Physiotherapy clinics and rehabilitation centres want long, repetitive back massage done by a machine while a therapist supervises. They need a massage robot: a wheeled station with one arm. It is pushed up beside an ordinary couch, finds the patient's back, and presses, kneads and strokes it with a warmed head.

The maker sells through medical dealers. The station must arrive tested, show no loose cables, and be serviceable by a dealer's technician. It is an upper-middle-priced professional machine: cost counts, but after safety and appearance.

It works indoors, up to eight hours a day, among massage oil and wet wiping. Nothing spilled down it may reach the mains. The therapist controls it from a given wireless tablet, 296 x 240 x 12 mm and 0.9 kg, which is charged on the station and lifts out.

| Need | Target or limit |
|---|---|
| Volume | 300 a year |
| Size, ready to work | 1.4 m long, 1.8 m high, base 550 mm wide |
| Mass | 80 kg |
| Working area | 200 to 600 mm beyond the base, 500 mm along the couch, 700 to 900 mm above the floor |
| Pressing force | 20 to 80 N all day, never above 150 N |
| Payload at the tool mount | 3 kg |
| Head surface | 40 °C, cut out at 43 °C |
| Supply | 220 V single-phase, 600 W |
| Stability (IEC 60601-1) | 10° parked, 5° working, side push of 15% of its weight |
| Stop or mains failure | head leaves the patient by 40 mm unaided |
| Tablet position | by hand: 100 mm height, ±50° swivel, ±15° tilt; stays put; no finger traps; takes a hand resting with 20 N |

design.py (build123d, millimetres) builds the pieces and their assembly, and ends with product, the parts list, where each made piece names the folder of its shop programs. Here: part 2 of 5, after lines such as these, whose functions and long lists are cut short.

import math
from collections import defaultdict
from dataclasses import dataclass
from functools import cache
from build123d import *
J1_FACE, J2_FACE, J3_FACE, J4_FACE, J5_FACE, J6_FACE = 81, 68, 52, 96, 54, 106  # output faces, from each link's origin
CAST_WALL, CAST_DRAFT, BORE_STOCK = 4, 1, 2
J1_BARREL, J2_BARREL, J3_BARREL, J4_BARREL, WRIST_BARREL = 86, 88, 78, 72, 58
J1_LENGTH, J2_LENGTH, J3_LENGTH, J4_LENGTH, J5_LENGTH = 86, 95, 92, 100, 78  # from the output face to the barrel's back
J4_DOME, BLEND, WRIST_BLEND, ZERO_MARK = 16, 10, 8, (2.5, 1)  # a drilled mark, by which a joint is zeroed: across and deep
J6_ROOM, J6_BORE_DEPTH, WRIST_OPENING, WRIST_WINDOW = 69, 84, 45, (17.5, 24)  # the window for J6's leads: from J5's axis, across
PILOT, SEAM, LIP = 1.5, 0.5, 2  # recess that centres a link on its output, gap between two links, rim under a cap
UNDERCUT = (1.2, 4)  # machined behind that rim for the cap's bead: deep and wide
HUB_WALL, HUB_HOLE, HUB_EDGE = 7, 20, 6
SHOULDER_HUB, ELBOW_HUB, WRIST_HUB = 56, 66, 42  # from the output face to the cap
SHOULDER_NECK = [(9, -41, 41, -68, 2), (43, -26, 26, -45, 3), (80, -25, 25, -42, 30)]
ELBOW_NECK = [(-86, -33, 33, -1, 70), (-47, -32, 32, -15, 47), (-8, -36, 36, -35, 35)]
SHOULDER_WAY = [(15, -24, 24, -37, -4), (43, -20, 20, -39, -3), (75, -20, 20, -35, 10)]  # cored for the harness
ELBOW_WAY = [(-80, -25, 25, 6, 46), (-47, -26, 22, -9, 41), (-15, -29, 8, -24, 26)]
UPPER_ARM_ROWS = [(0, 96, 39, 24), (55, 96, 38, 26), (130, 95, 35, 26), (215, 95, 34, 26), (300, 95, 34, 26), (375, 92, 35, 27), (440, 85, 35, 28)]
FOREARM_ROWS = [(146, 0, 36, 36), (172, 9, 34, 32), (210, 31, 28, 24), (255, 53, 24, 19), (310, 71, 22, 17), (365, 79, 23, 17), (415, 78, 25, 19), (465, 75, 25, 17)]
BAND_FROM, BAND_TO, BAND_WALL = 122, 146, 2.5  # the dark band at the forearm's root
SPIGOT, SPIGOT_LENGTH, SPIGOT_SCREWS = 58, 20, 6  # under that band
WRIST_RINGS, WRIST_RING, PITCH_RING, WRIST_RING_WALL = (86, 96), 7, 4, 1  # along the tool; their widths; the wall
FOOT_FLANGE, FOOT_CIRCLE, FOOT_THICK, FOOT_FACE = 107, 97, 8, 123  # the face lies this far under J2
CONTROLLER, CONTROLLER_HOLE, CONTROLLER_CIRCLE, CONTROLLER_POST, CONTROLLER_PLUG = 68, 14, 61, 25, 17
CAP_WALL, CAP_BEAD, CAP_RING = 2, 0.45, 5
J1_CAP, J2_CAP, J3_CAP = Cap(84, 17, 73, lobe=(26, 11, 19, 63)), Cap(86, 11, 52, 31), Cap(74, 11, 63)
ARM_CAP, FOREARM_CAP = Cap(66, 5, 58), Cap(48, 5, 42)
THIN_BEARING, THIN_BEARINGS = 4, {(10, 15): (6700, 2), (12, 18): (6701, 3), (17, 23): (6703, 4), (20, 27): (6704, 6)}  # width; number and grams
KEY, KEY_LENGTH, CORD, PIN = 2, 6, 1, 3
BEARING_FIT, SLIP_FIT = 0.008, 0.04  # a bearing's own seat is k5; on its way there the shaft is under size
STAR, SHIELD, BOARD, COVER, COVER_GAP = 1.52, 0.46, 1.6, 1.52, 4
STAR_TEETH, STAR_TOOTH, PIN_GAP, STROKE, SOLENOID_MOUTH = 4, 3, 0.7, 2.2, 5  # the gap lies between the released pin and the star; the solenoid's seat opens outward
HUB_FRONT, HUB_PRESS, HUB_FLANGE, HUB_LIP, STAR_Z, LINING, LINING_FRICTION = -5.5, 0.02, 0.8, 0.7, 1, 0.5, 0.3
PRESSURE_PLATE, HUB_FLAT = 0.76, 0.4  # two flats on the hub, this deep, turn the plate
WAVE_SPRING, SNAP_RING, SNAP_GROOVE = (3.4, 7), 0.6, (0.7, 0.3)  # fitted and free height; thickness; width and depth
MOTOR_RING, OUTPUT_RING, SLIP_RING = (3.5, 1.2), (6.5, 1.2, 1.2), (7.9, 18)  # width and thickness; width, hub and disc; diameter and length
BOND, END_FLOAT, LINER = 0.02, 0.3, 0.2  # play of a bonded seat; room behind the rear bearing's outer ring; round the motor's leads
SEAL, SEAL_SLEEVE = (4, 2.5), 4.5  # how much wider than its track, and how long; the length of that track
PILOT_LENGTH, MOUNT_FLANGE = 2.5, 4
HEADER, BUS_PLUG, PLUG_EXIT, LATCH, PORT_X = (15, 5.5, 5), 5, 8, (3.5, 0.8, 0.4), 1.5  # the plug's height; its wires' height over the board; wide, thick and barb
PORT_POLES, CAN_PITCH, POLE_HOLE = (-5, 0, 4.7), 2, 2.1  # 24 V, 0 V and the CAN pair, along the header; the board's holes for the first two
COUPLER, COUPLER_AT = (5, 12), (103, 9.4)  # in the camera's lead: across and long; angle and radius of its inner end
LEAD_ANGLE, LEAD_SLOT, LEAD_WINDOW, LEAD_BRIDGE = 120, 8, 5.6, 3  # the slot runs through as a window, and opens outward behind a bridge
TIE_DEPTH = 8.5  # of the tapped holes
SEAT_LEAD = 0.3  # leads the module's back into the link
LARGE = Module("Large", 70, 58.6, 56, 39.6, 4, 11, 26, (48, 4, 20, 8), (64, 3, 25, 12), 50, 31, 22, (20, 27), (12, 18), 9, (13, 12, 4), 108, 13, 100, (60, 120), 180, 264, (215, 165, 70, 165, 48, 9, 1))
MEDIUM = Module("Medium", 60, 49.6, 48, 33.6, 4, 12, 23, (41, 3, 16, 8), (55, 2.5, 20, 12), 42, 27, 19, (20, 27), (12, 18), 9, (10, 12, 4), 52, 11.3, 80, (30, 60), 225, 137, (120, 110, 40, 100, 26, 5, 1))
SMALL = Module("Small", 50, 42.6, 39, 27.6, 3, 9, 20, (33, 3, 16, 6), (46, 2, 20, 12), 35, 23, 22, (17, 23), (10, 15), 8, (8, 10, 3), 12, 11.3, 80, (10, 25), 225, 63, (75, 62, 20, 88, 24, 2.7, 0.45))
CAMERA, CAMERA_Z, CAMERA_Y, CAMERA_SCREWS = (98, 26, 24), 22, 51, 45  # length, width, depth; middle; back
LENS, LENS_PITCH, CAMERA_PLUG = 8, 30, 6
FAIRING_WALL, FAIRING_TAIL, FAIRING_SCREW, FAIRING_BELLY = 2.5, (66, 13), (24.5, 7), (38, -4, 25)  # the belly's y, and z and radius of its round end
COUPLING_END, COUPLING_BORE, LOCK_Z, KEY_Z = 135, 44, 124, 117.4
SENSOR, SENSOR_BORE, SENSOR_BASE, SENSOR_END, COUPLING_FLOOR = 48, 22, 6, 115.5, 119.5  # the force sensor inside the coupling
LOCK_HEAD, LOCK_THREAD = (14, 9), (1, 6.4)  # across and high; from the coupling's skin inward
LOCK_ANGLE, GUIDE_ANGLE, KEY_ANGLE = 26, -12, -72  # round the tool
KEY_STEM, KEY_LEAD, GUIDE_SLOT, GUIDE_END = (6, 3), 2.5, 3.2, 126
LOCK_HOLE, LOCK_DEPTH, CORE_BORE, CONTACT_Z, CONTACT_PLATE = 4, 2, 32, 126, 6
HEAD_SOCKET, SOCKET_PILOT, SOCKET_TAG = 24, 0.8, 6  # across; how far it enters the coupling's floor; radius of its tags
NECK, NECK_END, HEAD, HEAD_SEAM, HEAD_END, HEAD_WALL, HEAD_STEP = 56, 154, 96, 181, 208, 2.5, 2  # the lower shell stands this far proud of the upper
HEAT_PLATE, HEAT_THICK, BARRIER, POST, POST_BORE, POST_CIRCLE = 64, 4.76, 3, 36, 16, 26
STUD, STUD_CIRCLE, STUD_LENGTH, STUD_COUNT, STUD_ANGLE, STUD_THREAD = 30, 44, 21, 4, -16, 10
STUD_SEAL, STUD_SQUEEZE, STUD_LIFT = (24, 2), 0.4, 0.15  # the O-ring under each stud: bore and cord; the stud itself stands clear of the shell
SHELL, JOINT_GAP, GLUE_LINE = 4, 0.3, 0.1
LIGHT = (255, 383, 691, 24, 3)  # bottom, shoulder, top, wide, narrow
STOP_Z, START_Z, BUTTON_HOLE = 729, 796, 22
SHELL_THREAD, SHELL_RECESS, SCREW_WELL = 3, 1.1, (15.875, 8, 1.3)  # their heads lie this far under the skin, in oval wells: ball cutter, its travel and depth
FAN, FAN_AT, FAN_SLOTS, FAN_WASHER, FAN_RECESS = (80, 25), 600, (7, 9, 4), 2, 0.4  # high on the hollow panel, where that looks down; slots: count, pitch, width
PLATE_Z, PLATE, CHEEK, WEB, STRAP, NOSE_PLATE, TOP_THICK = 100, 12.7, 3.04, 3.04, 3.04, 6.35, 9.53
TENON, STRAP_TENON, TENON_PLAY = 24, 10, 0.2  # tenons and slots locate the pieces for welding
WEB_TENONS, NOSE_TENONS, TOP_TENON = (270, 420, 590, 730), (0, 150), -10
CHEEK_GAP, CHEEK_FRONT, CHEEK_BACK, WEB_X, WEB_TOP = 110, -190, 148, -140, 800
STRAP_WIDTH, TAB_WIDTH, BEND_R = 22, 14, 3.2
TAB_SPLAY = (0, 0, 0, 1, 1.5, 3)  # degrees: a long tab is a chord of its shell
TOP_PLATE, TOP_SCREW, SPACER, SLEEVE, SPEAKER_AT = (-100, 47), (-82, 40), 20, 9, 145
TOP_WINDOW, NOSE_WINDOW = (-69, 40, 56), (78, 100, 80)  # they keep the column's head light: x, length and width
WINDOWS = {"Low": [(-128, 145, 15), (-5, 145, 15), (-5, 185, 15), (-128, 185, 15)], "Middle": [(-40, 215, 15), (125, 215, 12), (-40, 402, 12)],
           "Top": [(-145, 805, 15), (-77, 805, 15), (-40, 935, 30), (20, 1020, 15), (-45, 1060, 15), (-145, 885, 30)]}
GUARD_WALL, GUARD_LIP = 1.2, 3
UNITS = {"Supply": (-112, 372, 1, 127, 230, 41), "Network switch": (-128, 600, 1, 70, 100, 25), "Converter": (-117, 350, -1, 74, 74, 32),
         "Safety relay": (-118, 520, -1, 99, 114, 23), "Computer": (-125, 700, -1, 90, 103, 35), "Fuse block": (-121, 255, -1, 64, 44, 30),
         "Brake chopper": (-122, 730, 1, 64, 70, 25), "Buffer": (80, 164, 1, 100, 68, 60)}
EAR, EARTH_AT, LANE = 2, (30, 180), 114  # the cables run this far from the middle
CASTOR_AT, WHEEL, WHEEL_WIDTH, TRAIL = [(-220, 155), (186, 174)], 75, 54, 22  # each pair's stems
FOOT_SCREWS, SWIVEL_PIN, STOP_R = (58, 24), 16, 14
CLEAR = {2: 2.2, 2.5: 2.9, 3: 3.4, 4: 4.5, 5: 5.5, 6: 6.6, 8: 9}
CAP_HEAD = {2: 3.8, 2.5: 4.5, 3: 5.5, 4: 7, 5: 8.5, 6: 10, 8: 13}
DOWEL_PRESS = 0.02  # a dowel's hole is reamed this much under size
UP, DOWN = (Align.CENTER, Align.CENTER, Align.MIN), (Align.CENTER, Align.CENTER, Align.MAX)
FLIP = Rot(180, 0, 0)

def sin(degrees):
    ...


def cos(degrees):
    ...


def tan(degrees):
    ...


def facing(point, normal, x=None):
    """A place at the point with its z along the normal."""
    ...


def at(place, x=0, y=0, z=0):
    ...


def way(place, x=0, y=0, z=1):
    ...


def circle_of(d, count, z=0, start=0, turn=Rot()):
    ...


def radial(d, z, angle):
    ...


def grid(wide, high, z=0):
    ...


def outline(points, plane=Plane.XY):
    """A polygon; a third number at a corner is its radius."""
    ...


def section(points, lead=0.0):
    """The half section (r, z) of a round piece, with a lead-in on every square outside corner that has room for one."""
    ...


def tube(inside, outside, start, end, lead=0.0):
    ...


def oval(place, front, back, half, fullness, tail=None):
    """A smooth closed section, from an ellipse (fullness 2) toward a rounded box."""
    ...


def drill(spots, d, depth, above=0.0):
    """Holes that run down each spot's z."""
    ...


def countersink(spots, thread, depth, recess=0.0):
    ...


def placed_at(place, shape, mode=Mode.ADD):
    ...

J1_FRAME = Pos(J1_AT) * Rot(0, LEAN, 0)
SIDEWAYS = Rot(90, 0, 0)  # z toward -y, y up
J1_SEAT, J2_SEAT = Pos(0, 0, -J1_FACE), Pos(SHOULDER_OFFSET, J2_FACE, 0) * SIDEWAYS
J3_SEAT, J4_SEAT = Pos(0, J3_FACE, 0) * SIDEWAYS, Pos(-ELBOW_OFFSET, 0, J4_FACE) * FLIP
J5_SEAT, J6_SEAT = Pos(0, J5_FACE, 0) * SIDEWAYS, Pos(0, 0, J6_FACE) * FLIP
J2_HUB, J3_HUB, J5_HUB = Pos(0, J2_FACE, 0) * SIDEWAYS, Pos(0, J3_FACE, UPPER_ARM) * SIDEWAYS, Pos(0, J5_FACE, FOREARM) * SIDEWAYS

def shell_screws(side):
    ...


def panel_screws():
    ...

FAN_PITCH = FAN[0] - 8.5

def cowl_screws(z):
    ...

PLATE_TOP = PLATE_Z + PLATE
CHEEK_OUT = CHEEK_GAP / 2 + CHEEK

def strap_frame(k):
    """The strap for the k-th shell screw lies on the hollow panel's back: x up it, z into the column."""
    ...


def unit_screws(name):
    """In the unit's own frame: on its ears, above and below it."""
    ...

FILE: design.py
def make_edge_guard(window):
    edge = outline(WINDOWS[window])
    lip, lining = (offset(edge, amount) for amount in (GUARD_LIP, -GUARD_WALL))
    with BuildPart() as guard:
        extrude((lip - lining).moved(Pos(0, 0, -GUARD_WALL)), CHEEK + 2 * GUARD_WALL, dir=(0, 0, 1))
        extrude(lip - edge, CHEEK, dir=(0, 0, 1), mode=Mode.SUBTRACT)
    return guard.part


def make_web():
    """In the cart's y and z."""
    with BuildPart() as web:
        with BuildSketch():
            with Locations((0, PLATE_TOP)):
                Rectangle(CHEEK_GAP, WEB_TOP - PLATE_TOP, align=(Align.CENTER, Align.MIN))
            with Locations(*[(0, z) for z in WEB_TENONS]):
                Rectangle(2 * CHEEK_OUT, TENON)
            with Locations(*[(0, STOP_Z - 12 - 130 * k) for k in range(5)]):
                SlotOverall(96, 64, rotation=90, mode=Mode.SUBTRACT)
        extrude(amount=WEB)
    return web.part


def plate_window(x, length, width):
    with BuildSketch() as sketch, Locations((x, 0)):
        RectangleRounded(length, width, 12)
    return sketch.sketch


def make_top_plate():
    """Under the arm's foot, square to J1."""
    with BuildPart() as plate:
        extrude(outline([(x, side * (CHEEK_OUT + 7), 6) for x, side in zip(TOP_PLATE + TOP_PLATE[::-1], (-1, -1, 1, 1))]), TOP_THICK)
        with Locations(*[(TOP_TENON, side * (CHEEK_GAP / 2 + 10), 0) for side in (-1, 1)]):
            Box(TENON + TENON_PLAY, 20 + TENON_PLAY, TOP_THICK, align=UP, mode=Mode.SUBTRACT)
        drill([Pos(0, 0, TOP_THICK)], CONTROLLER + 8, TOP_THICK)
        extrude(plate_window(*TOP_WINDOW), TOP_THICK, mode=Mode.SUBTRACT)
        drill(foot_screws(TOP_THICK), 6, TOP_THICK)
        drill(cowl_screws(TOP_THICK), 5, TOP_THICK)
    return plate.part


def speaker_screws(z=EAR):
    return [Pos(0, side * 31, z) for side in (-1, 1)]


def make_nose_plate():
    """Takes the tablet support's screws, and carries the speaker."""
    with BuildPart() as plate:
        extrude(outline([(x, side * CHEEK_GAP / 2) for x, side in ((-35, -1), (180, -1), (180, 1), (-35, 1))]), NOSE_PLATE)
        with Locations(*[(x, 0, 0) for x in NOSE_TENONS]):
            Box(TENON, 2 * CHEEK_OUT, NOSE_PLATE, align=UP)
        extrude(plate_window(*NOSE_WINDOW), NOSE_PLATE, mode=Mode.SUBTRACT)
        drill(grid(*FOOT_SCREWS[::-1], NOSE_PLATE), 5, NOSE_PLATE)
        drill([Pos(SPEAKER_AT, 0, 0) * spot for spot in speaker_screws(NOSE_PLATE)], 4, NOSE_PLATE)
    return plate.part


def strap_tabs(k):
    """Each end's tab, bent to lie on its side shell: where its bend starts (y outward), its angle and its straight leg."""
    tabs = []
    for side in (-1, 1):
        screw = strap_frame(k).inverse() * shell_screws(side)[k]
        point, normal, r = at(screw, 0, 0, -SHELL - 0.1 - TAB_SPLAY[k] / 10), way(screw), BEND_R + STRAP
        angle, out = math.degrees(math.acos(-normal.Z)) - TAB_SPLAY[k], Vector(normal.X, normal.Y, 0).normalized()
        leg = (point.Z - r * (1 - cos(angle))) / sin(angle)
        start = Vector(point.X, point.Y, 0) - out * (r * sin(angle) + leg * cos(angle))
        tabs.append((facing(start, (0, 0, 1), (out.Y, -out.X, 0)), angle, leg + TAB_WIDTH / 2))
    return tabs


def strap_blank(k):
    """The strap between its two bends, with a slot for each cheek."""
    points = []
    for start, _, _ in strap_tabs(k):
        end = math.copysign(1, start.position.Y)
        corners = [at(start, x * TAB_WIDTH / 2, y) for x, y in ((1, -8), (1, 0), (-1, 0), (-1, -8))]
        points += [(end * STRAP_WIDTH / 2, start.position.Y - 28 * end), *[(c.X, c.Y) for c in corners], (-end * STRAP_WIDTH / 2, start.position.Y - 28 * end)]
    with BuildSketch() as sketch:
        add(outline(points))
        with GridLocations(0, CHEEK_GAP + CHEEK, 1, 2):
            Rectangle(STRAP_TENON + TENON_PLAY, CHEEK + TENON_PLAY, mode=Mode.SUBTRACT)
    return sketch.sketch


def strap_screws(k):
    """For both side shells, and for the hollow panel where that is screwed to this strap."""
    spots = [strap_frame(k).inverse() * spot * Pos(0, 0, 0.2 - SHELL) for spot in (shell_screws(-1)[k], shell_screws(1)[k], *panel_screws())]
    return spots[:2] + [spot for spot in spots[2:] if abs(spot.position.X) < 1]


def make_strap(k):
    with BuildPart() as strap:
        extrude(strap_blank(k), STRAP)
        for start, angle, leg in strap_tabs(k):
            arc = lambda r, a, on=0: (r * sin(a) + on * cos(angle), BEND_R + STRAP - r * cos(a) + on * sin(angle))
            with BuildSketch(Plane(start * Plane.YZ.location)):
                with BuildLine():
                    for r in (BEND_R, BEND_R + STRAP):
                        ThreePointArc(arc(r, 0), arc(r, angle / 2), arc(r, angle))
                    Line(arc(BEND_R, 0), arc(BEND_R + STRAP, 0))
                    Polyline(arc(BEND_R, angle), arc(BEND_R, angle, leg), arc(BEND_R + STRAP, angle, leg), arc(BEND_R + STRAP, angle))
                make_face()
            extrude(amount=TAB_WIDTH / 2, both=True)
        drill(strap_screws(k), SHELL_THREAD, 5)
    return strap.part


# ================================================================ bought units of the cart
def make_unit(name):
    # A cased unit on two ears, with cooling ribs and a row of terminals
    *_, wide, high, deep = UNITS[name]
    with BuildPart() as unit:
        Box(wide, high + 24, EAR, align=UP)
        Box(wide, high, deep, align=UP)
        with Locations((0, 8, deep)), GridLocations(10, 0, int(wide / 10) - 1, 1):
            Box(4, high - 36, 3, align=DOWN, mode=Mode.SUBTRACT)
        with Locations((0, 8 - high / 2, deep)), GridLocations(11, 0, 5, 1):
            Box(8, 10, 8, align=DOWN, mode=Mode.SUBTRACT)
        drill(unit_screws(name), CLEAR[4], EAR)
    return unit.part


def make_earth_tag():
    with BuildPart() as tag:
        with BuildSketch():
            Circle(5.5)
            Rectangle(6, 12, align=(Align.CENTER, Align.MIN))
            Circle(2.65, mode=Mode.SUBTRACT)
        extrude(amount=1)
    return tag.part


def make_speaker():
    with BuildPart() as speaker:
        with BuildSketch():
            SlotOverall(74, 16, rotation=90)
        extrude(amount=EAR)
        revolve(section([(0, 0), (15, 0), (15, 8), (25, 16), (25, 19), (22, 19), (8, 12), (0, 14)]))
        drill(speaker_screws(), CLEAR[4], EAR)
    return speaker.part


def make_fan():
    with BuildPart() as fan:
        with BuildSketch():
            RectangleRounded(FAN[0], FAN[0], 5)
            Circle(FAN[0] / 2 - 2, mode=Mode.SUBTRACT)
            Circle(15)
            with PolarLocations(26, 7):
                Rectangle(27, 2, rotation=12)
        extrude(amount=-FAN[1])
        drill(grid(FAN_PITCH, FAN_PITCH), 4.3, FAN[1])
    return fan.part


def make_socket(size, mouths, deep):
    """A flanged panel socket: the IEC 60320 C14 inlet, or the block of data ports."""
    with BuildPart() as socket:
        with BuildSketch():
            RectangleRounded(size[0] + 6, size[1] + 22, 4)
        extrude(amount=EAR)
        with BuildSketch():
            RectangleRounded(size[0] - 0.6, size[1] - 0.6, 1.5)
        extrude(amount=-deep)
        for y, high, wide in mouths:
            with Locations((0, y, EAR)):
                Box(high, wide, 14, align=DOWN, mode=Mode.SUBTRACT)
        drill([Pos(0, side * (size[1] / 2 + 6), EAR) for side in (-1, 1)], CLEAR[3], EAR)
    return socket.part


def make_button(d, height):
    """For a 22 mm panel hole, IEC 60947-5-1."""
    with BuildPart() as button:
        revolve(section([(0, -30), (9, -30), (9, -16), (BUTTON_HOLE / 2, -16), (BUTTON_HOLE / 2, 0), (14, 0), (14, 2), (11, 2), (11, height - 4), (d / 2, height - 4), (d / 2, height, 2), (0, height)]))
    return button.part


def make_button_nut():
    with BuildPart() as nut:
        revolve(tube(BUTTON_HOLE, 28, -5, 0))
    return nut.part


def nut_depth(spot, inside):
    """How far behind a button's hole its nut meets the curved wall."""
    rim = [Axis(at(spot, 14 * cos(a), 14 * sin(a), 20), way(spot, 0, 0, -1)) for a in range(0, 360, 30)]
    return max(min((point - ray.position).length for point, _ in inside.find_intersection_points(ray)) for ray in rim) - 20


def make_led_strip():
    with BuildPart() as strip:
        Box(10, LIGHT[2] - LIGHT[0], 2, align=(Align.CENTER, Align.MIN, Align.MAX))
    return strip.part


def make_castor_stem():
    with BuildPart() as stem:
        revolve(section([(0, 62), (5, 62), (5, 80), (4, 80), (4, 83), (5, 83), (5, PLATE_Z - 6), (6, PLATE_Z - 6), (6, PLATE_Z + 12), (0, PLATE_Z + 12)]))
        with BuildSketch(Plane.XY.offset(PLATE_Z)):
            RegularPolygon(9.5, 6, major_radius=False)
        extrude(amount=-6)
    return stem.part


AXLE = Pos(TRAIL, 0, WHEEL / 2) * SIDEWAYS


def make_castor_fork():
    """With its hood between the twin wheels, and the brake's pedal."""
    with BuildPart() as fork:
        with BuildSketch(Plane(AXLE)):
            Circle(WHEEL / 2 - 3)
            with Locations((-TRAIL, 0)):
                Rectangle(20, WHEEL / 2 + 3, align=(Align.CENTER, Align.MIN))
        extrude(amount=8, both=True)
        revolve(tube(0, 26, WHEEL + 1, PLATE_Z - 6.05, 1))
        extrude(outline([(TRAIL + 8, 77), (TRAIL + 28, 66), (TRAIL + 46, 56, 2), (TRAIL + 50, 64, 3), (TRAIL + 34, 75, 6), (TRAIL + 8, 81)], Plane.XZ), 15, both=True)
        extrude(outline([(TRAIL + 8, 60), (TRAIL + 28, 50), (TRAIL + 32, 70), (TRAIL + 8, 79)], Plane.XZ), 8, both=True)
        revolve(section([(0, 61.5), (5.05, 61.5), (5.05, 80.1), (4.1, 80.1), (4.1, 82.9), (5.05, 82.9), (5.05, PLATE_Z), (0, PLATE_Z)]), mode=Mode.SUBTRACT)
        drill([AXLE * Pos(0, 0, 10)], 8.1, 20)
    return fork.part


def make_castor_wheels():
    half = [(4, 8.1), (WHEEL / 2, 8.1, 2), (WHEEL / 2, WHEEL_WIDTH / 2 - 1, 4), (WHEEL / 2 - 8, WHEEL_WIDTH / 2), (0, WHEEL_WIDTH / 2)]
    with BuildPart() as wheels:
        revolve(section(half + [(r, -z, *more) for r, z, *more in half[::-1]]))
    return wheels.part


# ================================================================ arm: what the links share
def output_screws(m, z=-HUB_WALL):
    return circle_of(m.output_screws[0], m.output_screws[3], z, 0, FLIP)


def dowel_spot(m, z):
    return circle_of(m.output_screws[0], 1, z, 180 / m.output_screws[3], FLIP)


def mount_screws(m, z):
    return circle_of(m.mount_screws[0], m.mount_screws[3], z, 0, FLIP)


def barrel(d, length, parting=None, dome=0.0):
    """A joint's barrel, in its module's frame. One that stands in the sand tapers both ways from the parting."""
    r = lambda z: d / 2 - (abs(z - parting) * tan(CAST_DRAFT + 0.1) if parting else 0)
    front = PILOT + SEAM
    flank = [(r(front), front), *([(d / 2, parting)] if parting else []), (r(length), length, dome) if dome else (r(length), length)]
    with BuildPart() as skin:
        revolve(section([(0, front), *flank, (0, length + 2 * bool(dome))]))
    return skin.part


def barrel_room(m, d, length, opening=0.0, print_length=20.0):
    """The core inside a barrel, with its prints. Without an opening the back is closed."""
    front, seat, wide = m.d / 2 - BORE_STOCK, m.seat / 2 - BORE_STOCK, d / 2 - CAST_WALL - 0.5 * bool(opening)
    back = [(wide, length - CAST_WALL, 1), (opening / 2 - BORE_STOCK, length - CAST_WALL), (opening / 2 - BORE_STOCK, length + print_length), (0, length + print_length)] if opening else \
        [(wide, length - CAST_WALL, J4_DOME - CAST_WALL), (0, length - CAST_WALL)]
    with BuildPart() as core:
        revolve(section([(0, -20), (front, -20), (front, m.shoulder - BORE_STOCK), (seat, m.shoulder - BORE_STOCK), (seat, m.shoulder + 10), (wide, m.shoulder + 16, 4), *back]))
    return core.part


def module_seat(m, depth=None):
    """What is machined for a module: its H7 seat, the bore round its motor and the tapped circle."""
    front, depth = PILOT + SEAM, depth or m.shoulder + 14
    with BuildPart() as cut:
        revolve(section([(0, 0), (m.d / 2 + 0.5, 0), (m.d / 2 + 0.5, front), (m.d / 2, front + 0.5), (m.d / 2, m.shoulder), (m.seat / 2 + SEAT_LEAD, m.shoulder),
                         (m.seat / 2, m.shoulder + SEAT_LEAD), (m.seat / 2, depth), (0, depth)]))
        with Locations(*mount_screws(m, m.shoulder)):
            Cylinder(m.mount_screws[1] / 2, m.mount_depth, align=DOWN)
    return cut.part


def cap_seat(opening, rim, snap=True):
    """The face and the opening for a cap, z outward. The lip that it snaps behind is machined on both sides."""
    deep, wide = UNDERCUT
    with BuildPart() as cut:
        revolve(section([(0, -LIP - wide), (opening / 2, -LIP - wide), (opening / 2, -0.5), (opening / 2 + 0.5, 0), (rim / 2, 0), (rim / 2, 30), (0, 30)]))
        if snap:
            revolve(tube(0, opening + 2 * deep, -LIP - wide, -LIP))
    return cut.part


def hub(d, length):
    with BuildPart() as skin:
        revolve(section([(0, PILOT), (d / 2, PILOT), (d / 2, -length, min(HUB_EDGE, d / 14)), (0, -length)]))
    return skin.part


def hub_room(d, length, cap):
    wide, mouth = d / 2 - CAST_WALL, cap.opening / 2 - BORE_STOCK
    with BuildPart() as core:
        revolve(section([(0, 22), (HUB_HOLE / 2, 22), (HUB_HOLE / 2, -HUB_WALL - BORE_STOCK), (wide, -HUB_WALL - BORE_STOCK, 3), (wide, CAST_WALL - length, 2.5), (mouth, CAST_WALL - length), (mouth, -length - 20), (0, -length - 20)]))
    return core.part


def screw_pocket(m):
    return m.output_screws[0] + CAP_HEAD[m.output_screws[1]] + 2


def output_holes(m):
    """The screw circle and the dowel's hole of a link that a module turns."""
    with BuildPart() as cut:
        with Locations(*output_screws(m, -HUB_WALL - 1)):
            Cylinder(CLEAR[m.output_screws[1]] / 2, HUB_WALL + 2, align=DOWN)
        with Locations(*dowel_spot(m, -HUB_WALL - 1)):
            Cylinder(PIN / 2 + 0.05, HUB_WALL + 2, align=DOWN)
    return cut.part


def hub_seat(m, length, cap):
    with BuildPart() as cut:
        revolve(section([(0, 0), (m.output / 2 + 0.02, 0), (m.output / 2 + 0.02, PILOT - 0.5), (m.output / 2 + 0.52, PILOT), (0, PILOT)]))
        revolve(tube(0, screw_pocket(m), -HUB_WALL - BORE_STOCK - 2, -HUB_WALL))
        add(output_holes(m))
        placed_at(Pos(0, 0, -length) * FLIP, cap_seat(cap.opening, cap.opening + 2))
    return cut.part


def neck(rows):
    with BuildPart() as skin:
        loft([oval(Plane(((x, (y0 + y1) / 2, (z0 + z1) / 2)), (0, 1, 0), (1, 0, 0)).location, (y1 - y0) / 2, (y1 - y0) / 2, (z1 - z0) / 2, 2.6) for x, y0, y1, z0, z1 in rows])
    return skin.part


def limb(rows, fullness, wall=0.0):
    near = list(zip(rows[:1] + rows, rows[1:] + rows[-1:]))
    thick = [wall * math.hypot(1, (abs(b[1] - a[1]) + abs(b[3] - a[3]) / 2) / (b[0] - a[0])) for a, b in near]
    with BuildPart() as skin:
        loft([oval(Pos(0, y, z), wide - wall, wide - wall, deep - t, fullness) for (z, y, wide, deep), t in zip(rows, thick)])
    return skin.part


def meeting(part):
    """The edges along which a lofted body runs into a round one."""
    lofted = [e for face in part.faces().filter_by(GeomType.BSPLINE) for e in face.edges()]
    return [e for face in part.faces() if face.geom_type not in (GeomType.BSPLINE, GeomType.PLANE) for e in face.edges() if e in lofted]


# ================================================================ arm: links
@cache
def shoulder_skin():
    with BuildPart() as skin:
        placed_at(J1_SEAT, barrel(J1_BARREL, J1_LENGTH))
        add(neck(SHOULDER_NECK))
        placed_at(J2_SEAT, barrel(J2_BARREL, J2_LENGTH, J2_FACE))
    return skin.part


@cache
def shoulder_room():
    with BuildPart() as core:
        placed_at(J1_SEAT, barrel_room(LARGE, J1_BARREL, J1_LENGTH, J1_CAP.opening))
        add(neck(SHOULDER_WAY))
        placed_at(J2_SEAT, barrel_room(LARGE, J2_BARREL, J2_LENGTH, J2_CAP.opening))
    return core.part


J1_BACK, J2_BACK, J3_BACK, J5_BACK = J1_SEAT * Pos(0, 0, J1_LENGTH), J2_SEAT * Pos(0, 0, J2_LENGTH), J3_SEAT * Pos(0, 0, J3_LENGTH), J5_SEAT * Pos(0, 0, J5_LENGTH)
J1_MARK, J3_MARK, J4_MARK = J1_SEAT * radial(J1_BARREL, 15, -170), J3_SEAT * radial(J3_BARREL - 1.8, 6, 10), radial(J4_BARREL, J4_FACE + 10, -100)


def make_shoulder():
    with BuildPart() as link:
        add(shoulder_skin())
        add(shoulder_room(), mode=Mode.SUBTRACT)
        for seat in (J1_SEAT, J2_SEAT):
            placed_at(seat, module_seat(LARGE), Mode.SUBTRACT)
        placed_at(J1_BACK, cap_seat(J1_CAP.opening, J1_BARREL + 1), Mode.SUBTRACT)
        placed_at(J2_BACK, cap_seat(J2_CAP.opening, J2_BARREL + 1), Mode.SUBTRACT)
        drill([J1_MARK], *ZERO_MARK, 1)
    return link.part


UPPER_HUBS = [(J2_HUB, LARGE, J2_BARREL - 2, SHOULDER_HUB), (J3_HUB, MEDIUM, J3_BARREL - 1, ELBOW_HUB)]


@cache
def upper_arm_skin():
    with BuildPart() as skin:
        add(limb(UPPER_ARM_ROWS, 2.3))
        for place, _, d, length in UPPER_HUBS:
            placed_at(place, hub(d, length))
        fillet(meeting(skin.part), BLEND)
    return skin.part


@cache
def upper_arm_room():
    with BuildPart() as core:
        add(limb(UPPER_ARM_ROWS, 2.3, CAST_WALL))
        for place, _, d, length in UPPER_HUBS:
            placed_at(place, hub_room(d, length, ARM_CAP))
    return core.part


def make_upper_arm():
    with BuildPart() as link:
        add(upper_arm_skin())
        add(upper_arm_room(), mode=Mode.SUBTRACT)
        for place, m, _, length in UPPER_HUBS:
            placed_at(place, hub_seat(m, length, ARM_CAP), Mode.SUBTRACT)
    return link.part


@cache
def elbow_skin():
    with BuildPart() as skin:
        placed_at(J3_SEAT, barrel(J3_BARREL, J3_LENGTH, J3_FACE))
        add(neck(ELBOW_NECK))
        placed_at(J4_SEAT, barrel(J4_BARREL, J4_LENGTH, dome=J4_DOME))
        fillet(meeting(skin.part), BLEND)
    return skin.part


@cache
def elbow_room():
    with BuildPart() as core:
        placed_at(J3_SEAT, barrel_room(MEDIUM, J3_BARREL, J3_LENGTH, J3_CAP.opening))
        add(neck(ELBOW_WAY))
        placed_at(J4_SEAT, barrel_room(MEDIUM, J4_BARREL, J4_LENGTH))
    return core.part


def make_elbow():
    with BuildPart() as link:
        add(elbow_skin())
        add(elbow_room(), mode=Mode.SUBTRACT)
        for seat in (J3_SEAT, J4_SEAT):
            placed_at(seat, module_seat(MEDIUM), Mode.SUBTRACT)
        placed_at(J3_BACK, cap_seat(J3_CAP.opening, J3_BARREL + 1), Mode.SUBTRACT)
        drill([J3_MARK], *ZERO_MARK, 1)
    return link.part


ROOT = J4_BARREL - 2 * BAND_WALL + 1  # the forearm's diameter under the band
ROOT_CORE = SPIGOT / 2 - BORE_STOCK  # its core widens only beyond the band, which leaves a wall of 5 at the step


def spigot_screws(d):
    return circle_of(d, SPIGOT_SCREWS, BAND_FROM + SPIGOT_LENGTH / 2, 180 / SPIGOT_SCREWS, Rot(0, 90, 0))


def make_forearm_socket():
    """Screwed to J4's output; the forearm slides onto its spigot. In the forearm's frame."""
    pocket, pilot, end = screw_pocket(MEDIUM) / 2 - 0.5, MEDIUM.output / 2 + 0.02, BAND_FROM + SPIGOT_LENGTH
    with BuildPart() as socket:
        revolve(section([(HUB_HOLE / 2, J4_FACE), (pilot, J4_FACE), (pilot, J4_FACE - PILOT), (J4_BARREL / 2, J4_FACE - PILOT), (J4_BARREL / 2, BAND_FROM), (SPIGOT / 2 - 0.02, BAND_FROM),
                         (SPIGOT / 2 - 0.02, end), (pocket, end), (pocket, J4_FACE + HUB_WALL), (HUB_HOLE / 2, J4_FACE + HUB_WALL)], 0.4))
        placed_at(Pos(0, 0, J4_FACE) * FLIP, output_holes(MEDIUM), Mode.SUBTRACT)
        drill(spigot_screws(SPIGOT), 4, 8)
        drill([J4_MARK], *ZERO_MARK, 1)
    return socket.part


@cache
def forearm_skin():
    with BuildPart() as skin:
        add(limb(FOREARM_ROWS, 2))
        revolve(tube(0, ROOT, BAND_FROM, BAND_TO + 1))
        placed_at(J5_HUB, hub(WRIST_BARREL, WRIST_HUB))
        fillet(meeting(skin.part), BLEND)
    return skin.part


@cache
def forearm_room():
    with BuildPart() as core:
        add(limb([(BAND_TO, 0, ROOT_CORE + CAST_WALL, ROOT_CORE + CAST_WALL), *FOREARM_ROWS[1:]], 2, CAST_WALL))
        revolve(tube(0, 2 * ROOT_CORE, BAND_FROM - 24, BAND_TO + 1))
        placed_at(J5_HUB, hub_room(WRIST_BARREL, WRIST_HUB, FOREARM_CAP))
    return core.part


def make_forearm():
    with BuildPart() as link:
        add(forearm_skin())
        add(forearm_room(), mode=Mode.SUBTRACT)
        revolve(section([(0, BAND_FROM), (SPIGOT / 2 + 0.5, BAND_FROM), (SPIGOT / 2, BAND_FROM + 0.5), (SPIGOT / 2, BAND_TO + 1), (0, BAND_TO + 1)]), mode=Mode.SUBTRACT)
        placed_at(J5_HUB, hub_seat(SMALL, WRIST_HUB, FOREARM_CAP), Mode.SUBTRACT)
        countersink(spigot_screws(ROOT - 0.6), 4, 8)
    return link.part


def fairing_screws(y):
    return [facing((side * FAIRING_SCREW[0], -y, FAIRING_SCREW[1]), (0, -1, 0)) for side in (-1, 1)]


@cache
def wrist_skin():
    with BuildPart() as skin:
        placed_at(J5_SEAT, barrel(WRIST_BARREL + 0.6, J5_LENGTH))
        placed_at(J6_SEAT, barrel(WRIST_BARREL, J6_FACE, dome=12))
        fillet(skin.edges().filter_by(GeomType.BSPLINE), WRIST_BLEND)
    return skin.part

@cache
def wrist_room():
    with BuildPart() as core:
        placed_at(J5_SEAT, barrel_room(SMALL, WRIST_BARREL, J5_LENGTH - 4, WRIST_OPENING, 25))
        placed_at(J6_SEAT, barrel_room(SMALL, WRIST_BARREL, J6_ROOM, SMALL.seat, J6_FACE - J6_ROOM))
    return core.part


def make_wrist():
    with BuildPart() as link:
        add(wrist_skin())
        add(wrist_room(), mode=Mode.SUBTRACT)
        placed_at(J5_SEAT, module_seat(SMALL), Mode.SUBTRACT)
        placed_at(J6_SEAT, module_seat(SMALL, J6_BORE_DEPTH), Mode.SUBTRACT)
        placed_at(J5_BACK, cap_seat(WRIST_OPENING, WRIST_BARREL + 2, snap=False), Mode.SUBTRACT)
        drill([J5_BACK], WRIST_OPENING, 9)
        drill([J5_BACK * Pos(0, WRIST_WINDOW[0])], WRIST_WINDOW[1], 9)
        drill(fairing_screws(J5_LENGTH - J5_FACE), 2.5, 7)
    return link.part


def foot_screws(z=-FOOT_FACE + FOOT_THICK):
    return circle_of(FOOT_CIRCLE, 4, z, 45)


CONTROLLER_SPOT = J1_FRAME * Pos(0, 0, -J1_FACE - HUB_WALL - CONTROLLER_POST) * FLIP


def controller_screws(z):
    return circle_of(CONTROLLER_CIRCLE, 3, z, 67.5, FLIP)


def make_arm_foot():
    """Carries J1's output, and hides the motion controller. In J1's frame."""
    top, pilot, room, under = PILOT - J1_FACE, LARGE.output / 2 + 0.02, CONTROLLER / 2 + 4, -J1_FACE - HUB_WALL
    with BuildPart() as foot:
        revolve(section([(HUB_HOLE / 2, -J1_FACE), (pilot, -J1_FACE), (pilot, top), (J1_BARREL / 2, top), (J1_BARREL / 2, FOOT_THICK - FOOT_FACE), (FOOT_FLANGE / 2, FOOT_THICK - FOOT_FACE),
                         (FOOT_FLANGE / 2, -FOOT_FACE), (room, -FOOT_FACE), (room, under), (HUB_HOLE / 2, under)], 0.4))
        placed_at(J1_SEAT, output_holes(LARGE), Mode.SUBTRACT)
        drill(foot_screws(), CLEAR[6], FOOT_THICK)
        drill(controller_screws(under), 3, HUB_WALL + PILOT)
    return foot.part


def dome(cap, inset=0.0):
    r, h = cap.d / 2 - inset, cap.height - inset
    with BuildPart() as skin:
        with BuildSketch(Plane.XZ):
            with BuildLine():
                Bezier((r, 0), (r - 1, 0.8 * h), (0.75 * r, h), (0, h))
                Polyline((0, h), (0, 0), (r, 0))
            make_face()
        revolve()
        if cap.flat:
            split(bisect_by=Plane((inset - cap.flat, 0, 0), z_dir=(1, 0, -tan(12))))
        if cap.lobe:
            radius, high, rise, length = cap.lobe
            with Locations(Pos(0, 0, high) * Rot(0, 90 - rise, 0) * Pos(radius, 0)):
                Cylinder(radius - inset, length, align=UP)
            split(bisect_by=Plane.XY)
    return skin.part


def beside_j1_cap():
    """J2's barrel, on which the lobe lies."""
    return barrel(J2_BARREL + 0.2, J2_LENGTH + 5, J2_FACE).moved(J1_BACK.inverse() * J2_SEAT)


def make_cap(cap):
    """A dome on a ring whose bead snaps behind the housing's lip."""
    r, top = cap.opening / 2 - 0.1, cap.height + 10 * bool(cap.lobe)
    with BuildPart() as ring:
        revolve(section([(r - 1.3, -CAP_RING), (r - 0.3, -CAP_RING), (r + CAP_BEAD, -LIP - 0.6), (r, -LIP - 0.05), (r, 0), (r + 0.25, top), (r - 1.75, top)]))
        placed_at(Pos(0, 0, 0), dome(cap, CAP_WALL / 2) + Solid.make_cylinder(cap.d / 2, 8, Plane.XY.offset(-8)), Mode.INTERSECT)
    with BuildPart() as part:
        add(dome(cap))
        add(dome(cap, CAP_WALL), mode=Mode.SUBTRACT)
        add(ring.part)
        if cap.lobe:
            add(beside_j1_cap(), mode=Mode.SUBTRACT)
    return part.part


def band(inside, wall, width):
    """A rubber ring, bonded on its barrel."""
    with BuildPart() as ring:
        revolve(section([((inside + BOND) / 2, 0), (inside / 2 + wall, 0, wall / 3), (inside / 2 + wall, width, wall / 3), ((inside + BOND) / 2, width)]))
    return ring.part


def make_forearm_band():
    return band(ROOT, BAND_WALL, BAND_TO - BAND_FROM)


def make_wrist_ring():
    return band(WRIST_BARREL, WRIST_RING_WALL, WRIST_RING)


def make_pitch_ring():
    return band(WRIST_BARREL + 0.6, WRIST_RING_WALL, PITCH_RING)


# ================================================================ camera, coupling and head
CAMERA_BACK = facing((0, -CAMERA_Y, CAMERA_Z), (0, -1, 0), (0, 0, 1))


def camera_screws(z=0.0):
    return [CAMERA_BACK * Pos(side * CAMERA_SCREWS / 2, 0, z) * FLIP for side in (-1, 1)]


def drop(y, circles):
    """The outline round two circles (z, radius) in the wrist's side view."""
    (z0, r0), (z1, r1) = circles
    lean = math.degrees(math.asin((r0 - r1) / (z1 - z0)))
    a, b = (r0 * cos(lean), z0 + r0 * sin(lean)), (r1 * cos(lean), z1 + r1 * sin(lean))
    with BuildSketch(Plane.XZ.offset(y)) as sketch:
        with BuildLine():
            ThreePointArc((-a[0], a[1]), (0, z0 - r0), a)
            Line(a, b)
            ThreePointArc(b, (0, z1 + r1), (-b[0], b[1]))
            Line((-b[0], b[1]), (-a[0], a[1]))
        make_face()
    return sketch.sketch


def fairing(wall=0.0):
    length, width, _ = CAMERA
    r, reach, (belly_y, belly_z, belly) = width / 2 + 1 - wall, (length - width) / 2, FAIRING_BELLY
    with BuildPart() as skin:
        loft([drop(J5_LENGTH - J5_FACE, [(0, WRIST_BARREL / 2 + 0.8 - 1.15 * wall), (FAIRING_TAIL[0], FAIRING_TAIL[1] + 3 - wall)]),
              drop(belly_y - wall / 2, [(belly_z, belly - 1.05 * wall), ((FAIRING_TAIL[0] + CAMERA_Z + reach) / 2, FAIRING_TAIL[1] + 2 - wall)]),
              drop(CAMERA_Y - wall, [(CAMERA_Z - reach, r), (CAMERA_Z + reach, r)])])
    return skin.part


def fairing_saddle():
    with BuildPart() as saddle:
        revolve(tube(0, WRIST_BARREL + 2 * WRIST_RING_WALL + 0.4, WRIST_BARREL / 2 + 1, J6_FACE))
    return saddle.part


def fairing_bosses():
    with BuildPart() as bosses:
        with Locations(*fairing_screws(J5_LENGTH - J5_FACE)):
            Cone(4.2, 4.8, 25, align=UP)
        add(fairing(1), mode=Mode.INTERSECT)
    return bosses.part


def fairing_holes():
    with BuildPart() as holes:
        for spot in fairing_screws(J5_LENGTH - J5_FACE):
            placed_at(spot, revolve(section([(0, 0), (CLEAR[2.5] / 2, 0), (CLEAR[2.5] / 2, 3), (2.5, 3), (2.9, 30), (0, 30)]), mode=Mode.PRIVATE))
        with Locations(*camera_screws(-FAIRING_WALL - 1)):
            Cylinder(CLEAR[3] / 2, FAIRING_WALL + 2, align=DOWN)
        with Locations(CAMERA_BACK):
            Cylinder(6, 2 * FAIRING_WALL + 2)  # for the camera's plug
    return holes.part


def make_camera_housing():
    with BuildPart() as housing:
        add(fairing())
        add(fairing(FAIRING_WALL), mode=Mode.SUBTRACT)
        add(fairing_bosses())
        add(fairing_saddle(), mode=Mode.SUBTRACT)
        add(fairing_holes(), mode=Mode.SUBTRACT)
    return housing.part


def make_camera():
    length, width, depth = CAMERA
    with BuildPart() as camera:
        with BuildSketch():
            SlotOverall(length, width)
        extrude(amount=depth)
        fillet(camera.edges().group_by(Axis.Z)[-1], 3)
        with BuildSketch(Plane.XY.offset(depth)):
            SlotOverall(length - 9, width - 9)
        extrude(amount=-1, mode=Mode.SUBTRACT)
        round_end = [Pos((width - length) / 2, 0, 8) * Rot(0, 0, angle) * Pos(0, width / 2) for angle in range(10, 180, 20)]
        with Locations(*[Pos(x, side * width / 2, 8) for x in range(-34, 35, 4) for side in (-1, 1)], *round_end):
            Box(2, 2, 10, mode=Mode.SUBTRACT)  # cooling slots
        drill([CAMERA_BACK.inverse() * spot for spot in camera_screws()], 3, 5)
        revolve(tube(CAMERA_LEAD + 0.6, CAMERA_PLUG, 0, 5), mode=Mode.SUBTRACT)  # socket for the lead's round plug
    return camera.part


def make_camera_window():
    length, width, _ = CAMERA
    with BuildPart() as window:
        with BuildSketch():
            SlotOverall(length - 9.4, width - 9.4)
            with GridLocations(LENS_PITCH, 0, 3, 1):
                Circle(LENS / 2, mode=Mode.SUBTRACT)  # the stereo pair, and the thermal imager between
        extrude(amount=1.5)
    return window.part


LOCK_SPOT, GUIDE_SPOT, KEY_SPOT = radial(WRIST_BARREL, LOCK_Z, LOCK_ANGLE), radial(WRIST_BARREL, LOCK_Z, GUIDE_ANGLE), radial(WRIST_BARREL, KEY_Z, KEY_ANGLE)
LOCK_SEAT, LAMP_SPOT = radial(COUPLING_BORE, LOCK_Z, LOCK_ANGLE), radial(NECK, NECK_END - 7, KEY_ANGLE + 10)
SPIGOT_END = COUPLING_FLOOR + 0.5


def sensor_screws(z):
    return circle_of(SMALL.output_screws[0], SMALL.output_screws[3], z, 180 / SMALL.output_screws[3])


def make_force_sensor():
    # Its base is screwed to J6's output, its measuring plate to the coupling; the gauges and overload stops between them are left out
    pilot = SMALL.output / 2 + 0.02
    with BuildPart() as sensor:
        revolve(section([(SENSOR_BORE / 2, J6_FACE), (pilot, J6_FACE), (pilot, J6_FACE - PILOT), (SENSOR / 2, J6_FACE - PILOT), (SENSOR / 2, SENSOR_END), (SENSOR_BORE / 2, SENSOR_END)], 0.3))
        holes = [J6_SEAT * spot for spot in output_screws(SMALL, -SENSOR_BASE)]
        drill(holes, CLEAR[3], SENSOR_BASE)
        drill(holes, CAP_HEAD[3] + 0.5, 0, SENSOR_END - J6_FACE)
        drill([J6_SEAT * spot * FLIP for spot in dowel_spot(SMALL, 0)], PIN + 0.1, 3.5)
        drill(sensor_screws(SENSOR_END), 3, 5)
    return sensor.part


def make_coupling():
    """It touches only the sensor's measuring plate: its sleeve stands clear of the sensor's base and of the wrist."""
    pilot, sleeve = SENSOR / 2 + 0.02, SENSOR / 2 + 1
    with BuildPart() as coupling:
        revolve(section([(HUB_HOLE / 2, SENSOR_END), (pilot, SENSOR_END), (pilot, SENSOR_END - PILOT), (sleeve, SENSOR_END - PILOT), (sleeve, J6_FACE - PILOT), (WRIST_BARREL / 2, J6_FACE - PILOT),
                         (WRIST_BARREL / 2, COUPLING_END), (COUPLING_BORE / 2, COUPLING_END), (COUPLING_BORE / 2, COUPLING_FLOOR), (HUB_HOLE / 2, COUPLING_FLOOR)], 0.3))
        countersink(sensor_screws(COUPLING_FLOOR), 3, COUPLING_FLOOR - SENSOR_END)
        drill([LOCK_SPOT], 5, 9)
        drill([GUIDE_SPOT], 3, 9)
        r, deep = KEY_STEM[0] / 2, KEY_STEM[1]
        placed_at(KEY_SPOT, revolve(section([(0, 1), (r, 1), (r, -deep), (0, -deep - r / tan(59))]), mode=Mode.PRIVATE), Mode.SUBTRACT)
        drill([KEY_SPOT], KEY_LEAD, (WRIST_BARREL - HUB_HOLE) / 2 + 1)  # the key's lead runs inside the floor, and comes out behind the head's socket
    return coupling.part


def lock_point(r):
    """The floor of the drilled lock hole at a radius, from the spigot's skin."""
    return -LOCK_DEPTH - (LOCK_HOLE / 2 - r) / tan(59)


def make_lock_screw():
    """Knurled; its tip bottoms in a hole of the head's spigot, and carries the kneading torque."""
    wall, head, top = (WRIST_BARREL - COUPLING_BORE) / 2, LOCK_HEAD[0] / 2, 1 + LOCK_HEAD[1]
    with BuildPart() as screw:
        revolve(section([(0, lock_point(0.8) - wall), *[(r, lock_point(r) - wall) for r in (0.8, 1.9)], (1.9, -wall), (2.5, -LOCK_THREAD[1]), (2.5, -LOCK_THREAD[0]), (1.9, -LOCK_THREAD[0]), (1.9, 1),
                         (head, 1), (head, top), (0, top)], 0.5))
    return screw.part


SOCKET_BACK = COUPLING_FLOOR - SOCKET_PILOT


def make_head_socket():
    # Its sprung pins, drawn pushed in, press on the rings of the head's contact plate, so the head comes off without a plug
    with BuildPart() as socket:
        pilot, r = (HUB_HOLE - GLUE_LINE) / 2, HEAD_SOCKET / 2
        revolve(section([(0, SOCKET_BACK), (pilot, SOCKET_BACK), (pilot, COUPLING_FLOOR), (r, COUPLING_FLOOR), (r, CONTACT_Z - 2), (0, CONTACT_Z - 2)], 0.2))
        with Locations(*[Rot(0, 0, KEY_ANGLE) * Pos(SOCKET_TAG, side * 0.9, SOCKET_BACK) for side in (-1, 1)]):
            Box(0.5, 1.4, 3, align=DOWN)  # the teach key's leads are soldered on these before the socket goes in
        with Locations(*[Rot(0, 0, 137 * k) * Pos(2 * k, 0, CONTACT_Z) for k in range(5)]):
            Cylinder(0.6, 2, align=DOWN)
    return socket.part


def make_contact_plate():
    return make_ring(0, CORE_BORE - 0.1, CONTACT_PLATE, 0.5)


def make_teach_key():
    """While it is held, the arm can be led by hand."""
    with BuildPart() as block:
        with BuildSketch(Plane.XY.offset(-2)):
            RectangleRounded(20, 15, 2.5)
        extrude(amount=4.5)
        with Locations((0, 0, -WRIST_BARREL / 2)):
            Cylinder(WRIST_BARREL / 2, 30, rotation=(0, 90, 0), mode=Mode.SUBTRACT)
        Cylinder((KEY_STEM[0] - GLUE_LINE) / 2, KEY_STEM[1] - 0.5, align=DOWN)
    return block.part


PLATE_FACE = HEAD_END - HEAD_WALL  # the heat plate bears on the lower shell's floor
POST_END = PLATE_FACE - HEAT_THICK - BARRIER
HEATER_LEAD = radial(POST, POST_END - 8, STUD_ANGLE - 45)
HEATER_SPOT = Pos(0, 0, PLATE_FACE - HEAT_THICK) * Rot(0, 0, STUD_ANGLE - 45) * FLIP


def post_screws(z=PLATE_FACE):
    return circle_of(POST_CIRCLE, 2, z, STUD_ANGLE + 45)


def stud_spots(z):
    return circle_of(STUD_CIRCLE, STUD_COUNT, z, STUD_ANGLE)


def make_head_core():
    spigot, bore, start, ledge = COUPLING_BORE / 2 - 0.03, CORE_BORE / 2, SPIGOT_END, CONTACT_Z + CONTACT_PLATE
    with BuildPart() as core:
        revolve(section([(POST_BORE / 2, POST_END), (POST_BORE / 2, NECK_END + 4), (bore - 1, NECK_END - 2), (bore - 1, ledge), (bore, ledge), (bore, start), (spigot - 0.5, start), (spigot, start + 0.5),
                         (spigot, COUPLING_END), (NECK / 2, COUPLING_END), (NECK / 2, NECK_END), (POST / 2, NECK_END), (POST / 2, POST_END)]))
        drill(post_screws(POST_END), 4, 12)
        placed_at(LOCK_SEAT, revolve(section([(0, 1), (LOCK_HOLE / 2, 1), *[(r, lock_point(r)) for r in (LOCK_HOLE / 2, 0)]]), mode=Mode.PRIVATE), Mode.SUBTRACT)
        drill([LAMP_SPOT], 6.1, 14)
        drill([HEATER_LEAD], 5, 12)
        with Locations(Rot(0, 0, GUIDE_ANGLE) * Pos(0, 0, GUIDE_END)):
            Box(NECK / 2, GUIDE_SLOT, 10, align=(Align.MIN, Align.CENTER, Align.MAX), mode=Mode.SUBTRACT)  # the guide screw clocks the head, so that the lock screw finds its hole
    return core.part


def make_head_lamp():
    with BuildPart() as lamp:
        revolve(section([(0, -10), (3, -10), (3, 0), (4.2, 0), (4.2, 1.6, 1), (0, 1.6)]))
    return lamp.part


def make_upper_head_shell():
    r, w = HEAD / 2, HEAD_WALL
    with BuildPart() as shell:
        revolve(section([(POST / 2 + 0.2, NECK_END), (r - 4, NECK_END, 7), (r, HEAD_SEAM), (r - w / 2, HEAD_SEAM), (r - w / 2, HEAD_SEAM - 2), (r - w - 0.4, HEAD_SEAM - 2), (r - 4 - w + 0.4, NECK_END + w, 7 - w), (POST / 2 + 0.2, NECK_END + w)]))
    return shell.part


def make_lower_head_shell():
    r, w, out = HEAD / 2, HEAD_WALL, HEAD / 2 + HEAD_STEP
    with BuildPart() as shell:
        revolve(section([(0, HEAD_END), (out - 1.5, HEAD_END, 10), (out, HEAD_SEAM), (r - w / 2 - 0.05, HEAD_SEAM), (r - w / 2 - 0.05, HEAD_SEAM - 1.8), (r - w, HEAD_SEAM - 1.8),
                         (out - 1.5 - w - 0.8, PLATE_FACE, 10 - w), (0, PLATE_FACE)]))
        drill(stud_spots(HEAD_END), 12.4, w)
    return shell.part


def make_heat_barrier():
    """Keeps the heater's warmth out of the wrist."""
    with BuildPart() as barrier:
        revolve(tube(POST_BORE, POST, 0, BARRIER))
        drill(post_screws(BARRIER), CLEAR[4], BARRIER)
    return barrier.part


def make_heat_plate():
    with BuildPart() as plate:
        Cylinder(HEAT_PLATE / 2, HEAT_THICK, align=UP)
        drill(stud_spots(HEAT_THICK), 4, HEAT_THICK)
        countersink(post_screws(HEAT_THICK), 4, HEAT_THICK)
    return plate.part


def make_stud():
    """Spun like a nut onto a screw that stands fast in the heat plate, until its shank bears on that plate. The O-ring in its rebate seals the shell, and presses it on the plate."""
    land, rebate = STUD_SEAL[0] / 2, STUD_SEAL[1] - STUD_SQUEEZE
    with BuildPart() as stud:
        revolve(section([(2, -HEAD_WALL), (6, -HEAD_WALL), (6, STUD_LIFT), (land, STUD_LIFT), (land, rebate), (STUD / 2, rebate), (STUD / 2, STUD_LENGTH, 9), (0, STUD_LENGTH), (0, STUD_THREAD), (2, STUD_THREAD)]))
    return stud.part


def make_stud_seal():
    with BuildPart() as ring:
        Torus(sum(STUD_SEAL) / 2, STUD_SEAL[1] / 2)
    return ring.part


def make_heater():
    with BuildPart() as heater:
        revolve(tube(53, HEAT_PLATE, 0, 1.2))
        with Locations((25, 0, 0)):
            Box(9, 12, 4, align=UP)  # thermistor and cut-out
    return heater.part


# ================================================================ joint module
def ring_pilot(m, start):
    """A pilot for the reducer's bore with its O-ring's groove, in rising z."""
    r, root = m.spline / 2 - 0.02, m.spline / 2 - 0.8 * CORD
    return [(r, start), (r, start + 0.6), (root, start + 0.6), (root, start + 1.9), (r, start + 1.9), (r, start + PILOT_LENGTH)]


def tie_screws(m, z):
    return circle_of(m.tie_circle, 3, z, 60)


def lead_slot(m, length=12):
    """The way for the motor's leads, round the brake's star wheel to the board."""
    with BuildSketch() as sketch:
        with Locations(Rot(0, 0, LEAD_ANGLE) * Pos(m.stator / 2 - 3.8, 0, 0)):
            RectangleRounded(length, LEAD_SLOT, 2.5, align=(Align.MIN, Align.CENTER))
    return sketch.sketch


def port(m, to_stem):
    """One of the drive board's two ports: for the lead through the stem, or for the one to the other joint of the link."""
    return Pos(PORT_X, -m.port if to_stem else m.port, m.board + BOARD)


def pole_holes(*ports):
    return [Pos(0, 0, BOARD - place.position.Z) * place * Pos(x, 0) for place in ports for x in PORT_POLES[:2]]


def coupler_spot(m):
    """The camera lead's coupler lies on the plug of the second port, z outward."""
    return radial(2 * COUPLER_AT[1], m.board + BOARD + HEADER[2] + BUS_PLUG + COUPLER[0] / 2, COUPLER_AT[0])


HEAD_PLUG = Pos(11, 0, SMALL.board + BOARD)


def make_output_flange(m):
    """Its stem runs back through the motor shaft to the output encoder, and carries the harness."""
    seat, stem, step = (m.stem[0] + BEARING_FIT) / 2, (m.stem[0] - SLIP_FIT) / 2, m.flange + PILOT_LENGTH
    with BuildPart() as flange:
        revolve(section([(m.bore / 2, 0), (m.output / 2, 0), (m.output / 2, m.flange), *ring_pilot(m, m.flange), (seat + 0.9, step), (seat + 0.9, m.nose), (seat, m.nose),
                         (seat, m.nose + THIN_BEARING), (stem, m.nose + THIN_BEARING + 0.5), (stem, m.stem_end), (m.bore / 2, m.stem_end)], 0.3))
        drill(output_screws(m, 0), CLEAR[m.output_screws[1]], m.flange)
        drill(dowel_spot(m, 0), PIN - DOWEL_PRESS, m.flange)
    return flange.part


def seal_seat(m):
    """z of the web that the seal is pressed against from the reducer's side."""
    return m.front_bearing - 1


def make_front_housing(m):
    lip, seal, seat, stator, floor = m.sleeve / 2 + 1, (m.sleeve + SEAL[0]) / 2, (m.shaft[1] + BOND) / 2, m.stator / 2 + 0.02, m.motor - 1
    with BuildPart() as housing:
        revolve(section([(seal, m.gear - PILOT_LENGTH), *ring_pilot(m, m.gear - PILOT_LENGTH), (m.d / 2 - 0.02, m.gear), (m.d / 2 - 0.02, m.shoulder), (m.body / 2, m.shoulder), (m.body / 2, m.split),
                         (stator, m.split), (stator, m.motor + 3), (stator - 0.8, m.motor + 3), (stator - 0.8, floor), (seat, floor), (seat, m.front_bearing),
                         (lip, m.front_bearing), (lip, seal_seat(m)), (seal, seal_seat(m))], 0.3))
        drill(mount_screws(m, m.gear), CLEAR[m.mount_screws[1]], MOUNT_FLANGE)
        drill(tie_screws(m, m.split), 2, TIE_DEPTH)
    return housing.part


def make_rear_housing(m):
    lip, seat, spigot, room = m.shaft[0] / 2 + 2.1, (m.shaft[1] + BOND) / 2, m.stator / 2, m.clutch / 2 + 0.3
    floor, stop, (solenoid, length, _) = m.wall + HUB_FRONT - 0.5, m.rear_bearing + THIN_BEARING + END_FLOAT, m.solenoid
    with BuildPart() as housing:
        revolve(section([(seat, m.rear_bearing), (spigot, m.rear_bearing), (spigot, m.split), (m.body / 2, m.split), (m.body / 2, m.board), (spigot, m.board), (spigot, m.wall), (room, m.wall),
                         (room, floor), (lip, floor), (lip, stop), (seat, stop)], 0.3))
        drill(tie_screws(m, m.board), CLEAR[2], m.board - m.split)
        extrude(lead_slot(m, LEAD_WINDOW), m.board, mode=Mode.SUBTRACT)
        extrude(lead_slot(m).moved(Pos(0, 0, m.split + LEAD_BRIDGE)), m.board, mode=Mode.SUBTRACT)
        drill([Pos(m.brake, 0, m.wall)], solenoid + 0.05, length, m.board - m.wall)
        with Locations((m.brake, 0, m.wall - length)):
            Box(solenoid, SOLENOID_MOUTH, m.board, align=(Align.MIN, Align.CENTER, Align.MIN), mode=Mode.SUBTRACT)
    return housing.part


def key_spots(m):
    """The floor of each keyway, x along the shaft."""
    return [Pos(m.shaft[0] / 2 - 0.6 * KEY, 0, z) * Rot(0, 90, 0) for z in m.keys]


def make_key():
    """DIN 6885 A."""
    with BuildPart() as key:
        with BuildSketch():
            SlotOverall(KEY_LENGTH, KEY)
        extrude(amount=KEY)
    return key.part


def make_motor_shaft(m):
    r, slim, bore, seat, collar = m.journal / 2, (m.shaft[0] - SLIP_FIT) / 2, m.stem[0] / 2 + 0.5, (m.stem[1] + BOND) / 2, m.front_bearing + THIN_BEARING
    recess = lambda end, into: [(seat, end), (seat, end + into * THIN_BEARING), (seat - 1, end + into * THIN_BEARING), (seat - 1, end + into * (THIN_BEARING + 0.5)), (bore, end + into * (THIN_BEARING + 0.5))]
    with BuildPart() as shaft:
        revolve(section([(slim, m.nose), (slim, m.front_bearing - 0.5), (r, m.front_bearing), (r, collar), (r + 1.1, collar), (r + 1.1, m.motor + 3), (r, m.motor + 3), (r, m.wall - 0.5), (slim, m.wall),
                         (slim, m.tail), *recess(m.tail, -1), *recess(m.nose, 1)[::-1]], 0.3))
        revolve(tube(m.shaft[0] - 2 * SNAP_GROOVE[1], m.sleeve, m.generator, m.generator + SNAP_GROOVE[0]), mode=Mode.SUBTRACT)
        for spot in key_spots(m):
            placed_at(spot, make_key(), Mode.SUBTRACT)
    return shaft.part


def make_seal_sleeve(m, stock=0.0):
    """The seal's hard, ground track. It is bonded against the front bearing, and the wave generator seats on it."""
    return make_ring(m.shaft[0] - 2 * stock, m.sleeve + 2 * stock, SEAL_SLEEVE, 0.2 + stock)


def make_rotor_spacer(m):
    with BuildPart() as spacer:
        revolve(tube(m.shaft[0] + 0.1, m.shaft[0] + 2.2, 0, m.rear_bearing - (m.motor + m.stack - 3), 0.2))
    return spacer.part


def make_shield(m):
    with BuildPart() as shield:
        revolve(tube(m.shaft[1] + 0.4, m.stator - 0.4, 0, SHIELD))
        extrude(lead_slot(m), SHIELD, mode=Mode.SUBTRACT)
    return shield.part


def make_lead_liner(m):
    """Keeps the motor's leads off the edges of shield and housing."""
    window = offset(lead_slot(m, LEAD_WINDOW), -GLUE_LINE)
    with BuildPart() as liner:
        extrude((window - offset(window, -LINER, mode=Mode.PRIVATE)).moved(Pos(0, 0, m.rear_bearing - 1)), PILOT + LEAD_BRIDGE + 1.5, dir=(0, 0, 1))
        revolve(tube(m.stator - 0.6, m.body, 0, m.split + 0.1), mode=Mode.SUBTRACT)  # trimmed where the front housing's bore lies behind it
    return liner.part


PRESSURE_Z, FLANGE_Z = STAR_Z - LINING - PRESSURE_PLATE, STAR_Z + STAR + LINING
SPRING_Z, FLATS_END = PRESSURE_Z - WAVE_SPRING[0], STAR_Z - LINING / 2


def make_brake_hub(m):
    """Pressed on the motor shaft until its lip meets the shaft's tail, which sets the star's gap to the pin. It carries the slip clutch, and on its flange the motor's encoder ring."""
    bore, r, rim, tail, lip = (m.shaft[0] - HUB_PRESS) / 2, m.sleeve / 2, m.clutch / 2 + MOTOR_RING[0], m.tail - m.wall, m.stem[1] / 2 + 0.2
    start, (wide, deep), pilot = SPRING_Z - SNAP_RING, SNAP_GROOVE, (m.clutch - SLIP_FIT) / 2
    with BuildPart() as hub:
        revolve(section([(bore + 0.3, HUB_FRONT), (r, HUB_FRONT), (r, start), (r - deep, start), (r - deep, start + wide), (r, start + wide), (r, FLANGE_Z), (rim, FLANGE_Z),
                         (rim, FLANGE_Z + HUB_FLANGE), (pilot, FLANGE_Z + HUB_FLANGE), (pilot, tail + HUB_LIP), (lip, tail + HUB_LIP), (lip, tail), (bore, tail), (bore, HUB_FRONT + 0.3)]))
        with Locations((0, 0, FLATS_END)), PolarLocations(r - HUB_FLAT, 2):
            Box(2, r, 10, align=(Align.MIN, Align.CENTER, Align.MAX), mode=Mode.SUBTRACT)
    return hub.part


def make_pressure_plate(m):
    """It slides on the hub's flats and turns with it, so that only the star's two faces slip, and nothing rubs on the spring or its ring."""
    with BuildPart() as plate:
        with BuildSketch():
            Circle(m.sleeve / 2 + 0.1)
            Rectangle(m.sleeve - 2 * HUB_FLAT + 0.2, m.clutch, mode=Mode.INTERSECT)
        hole = extrude(amount=PRESSURE_PLATE, mode=Mode.PRIVATE)
        Cylinder(m.clutch / 2, PRESSURE_PLATE, align=UP)
        add(hole, mode=Mode.SUBTRACT)
    return plate.part
